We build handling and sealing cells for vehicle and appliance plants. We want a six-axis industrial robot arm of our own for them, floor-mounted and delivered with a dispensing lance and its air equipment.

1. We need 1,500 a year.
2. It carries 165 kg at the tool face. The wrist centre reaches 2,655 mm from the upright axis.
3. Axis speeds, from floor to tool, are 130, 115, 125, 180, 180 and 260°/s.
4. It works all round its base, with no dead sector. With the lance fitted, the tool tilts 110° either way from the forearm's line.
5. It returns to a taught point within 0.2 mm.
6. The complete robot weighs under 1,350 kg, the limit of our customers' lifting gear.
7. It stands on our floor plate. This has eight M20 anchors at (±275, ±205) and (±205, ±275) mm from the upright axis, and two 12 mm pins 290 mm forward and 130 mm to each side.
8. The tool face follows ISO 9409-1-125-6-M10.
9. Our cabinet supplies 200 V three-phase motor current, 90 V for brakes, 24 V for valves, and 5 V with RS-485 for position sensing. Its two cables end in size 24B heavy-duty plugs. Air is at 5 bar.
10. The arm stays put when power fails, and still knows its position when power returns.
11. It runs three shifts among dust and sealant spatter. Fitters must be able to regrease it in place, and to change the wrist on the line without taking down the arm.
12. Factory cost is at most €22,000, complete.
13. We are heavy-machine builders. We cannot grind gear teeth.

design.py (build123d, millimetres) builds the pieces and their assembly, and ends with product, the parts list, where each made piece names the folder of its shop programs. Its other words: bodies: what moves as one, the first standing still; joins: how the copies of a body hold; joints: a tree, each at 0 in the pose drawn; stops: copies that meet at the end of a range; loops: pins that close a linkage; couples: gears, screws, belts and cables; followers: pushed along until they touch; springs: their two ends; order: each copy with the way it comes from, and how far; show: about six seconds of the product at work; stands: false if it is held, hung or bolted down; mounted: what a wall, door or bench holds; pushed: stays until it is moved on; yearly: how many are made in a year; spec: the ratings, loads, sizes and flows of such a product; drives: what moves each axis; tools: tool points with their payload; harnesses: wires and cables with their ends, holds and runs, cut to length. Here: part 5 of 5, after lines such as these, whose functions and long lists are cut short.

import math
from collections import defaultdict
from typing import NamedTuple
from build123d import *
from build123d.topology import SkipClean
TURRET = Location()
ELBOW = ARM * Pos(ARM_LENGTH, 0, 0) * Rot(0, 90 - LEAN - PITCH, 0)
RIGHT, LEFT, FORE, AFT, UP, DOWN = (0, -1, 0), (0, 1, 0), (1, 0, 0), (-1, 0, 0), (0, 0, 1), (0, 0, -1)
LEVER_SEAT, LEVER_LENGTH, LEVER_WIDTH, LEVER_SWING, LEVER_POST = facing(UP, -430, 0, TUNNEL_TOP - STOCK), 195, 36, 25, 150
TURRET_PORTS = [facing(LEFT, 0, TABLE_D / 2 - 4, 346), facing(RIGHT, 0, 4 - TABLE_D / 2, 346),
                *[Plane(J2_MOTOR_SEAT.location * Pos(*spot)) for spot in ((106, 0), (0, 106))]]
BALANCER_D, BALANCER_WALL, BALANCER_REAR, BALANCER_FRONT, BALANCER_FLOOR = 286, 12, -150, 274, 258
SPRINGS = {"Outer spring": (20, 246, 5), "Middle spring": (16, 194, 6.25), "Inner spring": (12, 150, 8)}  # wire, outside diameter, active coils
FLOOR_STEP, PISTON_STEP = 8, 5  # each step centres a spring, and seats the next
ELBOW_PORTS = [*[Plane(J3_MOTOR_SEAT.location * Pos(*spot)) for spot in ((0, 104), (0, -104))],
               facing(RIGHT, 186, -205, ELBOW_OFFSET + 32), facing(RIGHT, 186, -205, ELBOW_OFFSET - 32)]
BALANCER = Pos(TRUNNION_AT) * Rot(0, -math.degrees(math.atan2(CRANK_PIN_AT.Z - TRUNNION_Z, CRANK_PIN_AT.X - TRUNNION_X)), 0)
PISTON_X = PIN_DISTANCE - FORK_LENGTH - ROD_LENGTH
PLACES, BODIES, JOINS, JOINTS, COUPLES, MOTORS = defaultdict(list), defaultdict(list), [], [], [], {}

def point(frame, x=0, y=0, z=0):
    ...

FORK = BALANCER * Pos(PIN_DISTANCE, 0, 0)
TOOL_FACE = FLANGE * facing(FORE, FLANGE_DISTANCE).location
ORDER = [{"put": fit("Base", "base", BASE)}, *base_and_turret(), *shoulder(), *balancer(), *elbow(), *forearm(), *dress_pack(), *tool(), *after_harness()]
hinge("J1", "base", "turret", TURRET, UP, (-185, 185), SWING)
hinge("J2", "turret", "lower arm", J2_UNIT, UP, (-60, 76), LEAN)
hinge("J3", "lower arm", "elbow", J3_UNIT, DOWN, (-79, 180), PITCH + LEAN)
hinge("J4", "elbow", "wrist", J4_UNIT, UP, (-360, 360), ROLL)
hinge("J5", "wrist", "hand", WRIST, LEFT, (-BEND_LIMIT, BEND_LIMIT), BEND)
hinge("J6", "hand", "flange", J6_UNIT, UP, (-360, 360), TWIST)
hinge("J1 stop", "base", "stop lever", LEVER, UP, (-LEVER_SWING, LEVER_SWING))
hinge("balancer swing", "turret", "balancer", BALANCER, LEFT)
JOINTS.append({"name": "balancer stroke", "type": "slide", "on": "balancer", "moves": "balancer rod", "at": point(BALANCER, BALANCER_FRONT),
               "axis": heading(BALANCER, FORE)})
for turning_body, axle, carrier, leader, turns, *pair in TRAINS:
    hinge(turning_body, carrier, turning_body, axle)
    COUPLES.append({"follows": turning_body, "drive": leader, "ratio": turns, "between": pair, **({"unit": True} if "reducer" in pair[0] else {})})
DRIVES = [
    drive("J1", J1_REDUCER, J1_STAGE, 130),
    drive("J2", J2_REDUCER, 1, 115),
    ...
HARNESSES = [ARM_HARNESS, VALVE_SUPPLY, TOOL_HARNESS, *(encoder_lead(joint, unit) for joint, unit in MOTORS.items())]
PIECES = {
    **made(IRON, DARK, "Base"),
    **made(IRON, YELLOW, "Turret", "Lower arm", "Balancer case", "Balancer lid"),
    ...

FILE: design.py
product = {
    "name": "Six-axis handling robot, 165 kg, with dispensing lance",
    "yearly": 1500,
    "pieces": PIECES,
    "bodies": dict(BODIES),
    "joins": JOINS,
    "joints": JOINTS,
    "couples": COUPLES,
    "followers": [{"joint": "J1 stop", "between": ["Stop lever-1", "Screw M20x80-1"], "pushed": True}],
    "stops": [{"joint": "J1 stop", "at": way * LEVER_SWING, "between": ["Stop lever-1", f"Screw M20x30-{k}"]} for k, way in enumerate((-1, 1), 1)],
    "loops": [{"between": ["balancer rod", "lower arm"], "at": point(FORK), "axis": list(LEFT)}],
    "springs": [{"copy": f"{name}-1", "from": ["balancer rod", point(BALANCER, PISTON_X + k * PISTON_STEP)],
                 "to": ["balancer", point(BALANCER, BALANCER_FLOOR - k * FLOOR_STEP)]} for k, name in enumerate(SPRINGS)],
    "order": ORDER,
    "drives": DRIVES,
    "harnesses": HARNESSES,
    "tools": [{"on": "Tool flange-1", "at": point(TOOL_FACE), "payload_kg": 165}],
    "show": [
        {"move": {"J1": -45, "J2": 75, "J3": 40, "J4": 20, "J5": -12}, "seconds": 1.6},
        {"move": {"J1": -20, "J2": 62, "J3": 24, "J4": 40, "J5": -30, "J6": 45}, "seconds": 1.1},
        {"move": {"J1": 10, "J2": 62, "J3": 24, "J4": 0, "J5": -30, "J6": -45}, "seconds": 1.1},
        {"move": {"J1": 35, "J2": 75, "J3": 40, "J4": 20, "J5": -12, "J6": 0}, "seconds": 1.1},
        {"move": {"J1": 0, "J2": 0, "J3": 0, "J4": 0, "J5": 0}, "seconds": 1.5},
    ],
    "stands": False,
    "mounted": ["Base-1"],
    "spec": {
        "grams": 1110000,
        "mates": [["Tool flange-1", "PCD 125"]],
        "volts": 200,
        "loads": [{"on": "Tool flange-1", "newtons": 1620, "way": list(DOWN), "at": point(TOOL_FACE)},
                  *[{"in": f"{room}-1", "bar": 1.5} for room in ("Turret", "Elbow casing", "Wrist housing")]],  # while it is greased
        "flows": [{"of": "grease", "bar": 1.5, "in": point(frame * nipple.location, z=-12), "out": point(frame * plug.location, z=-12)}
                  for frame, seats in ((TURRET, TURRET_PORTS), (ELBOW, ELBOW_PORTS)) for nipple, plug in (seats[:2], seats[2:])],
    },
}
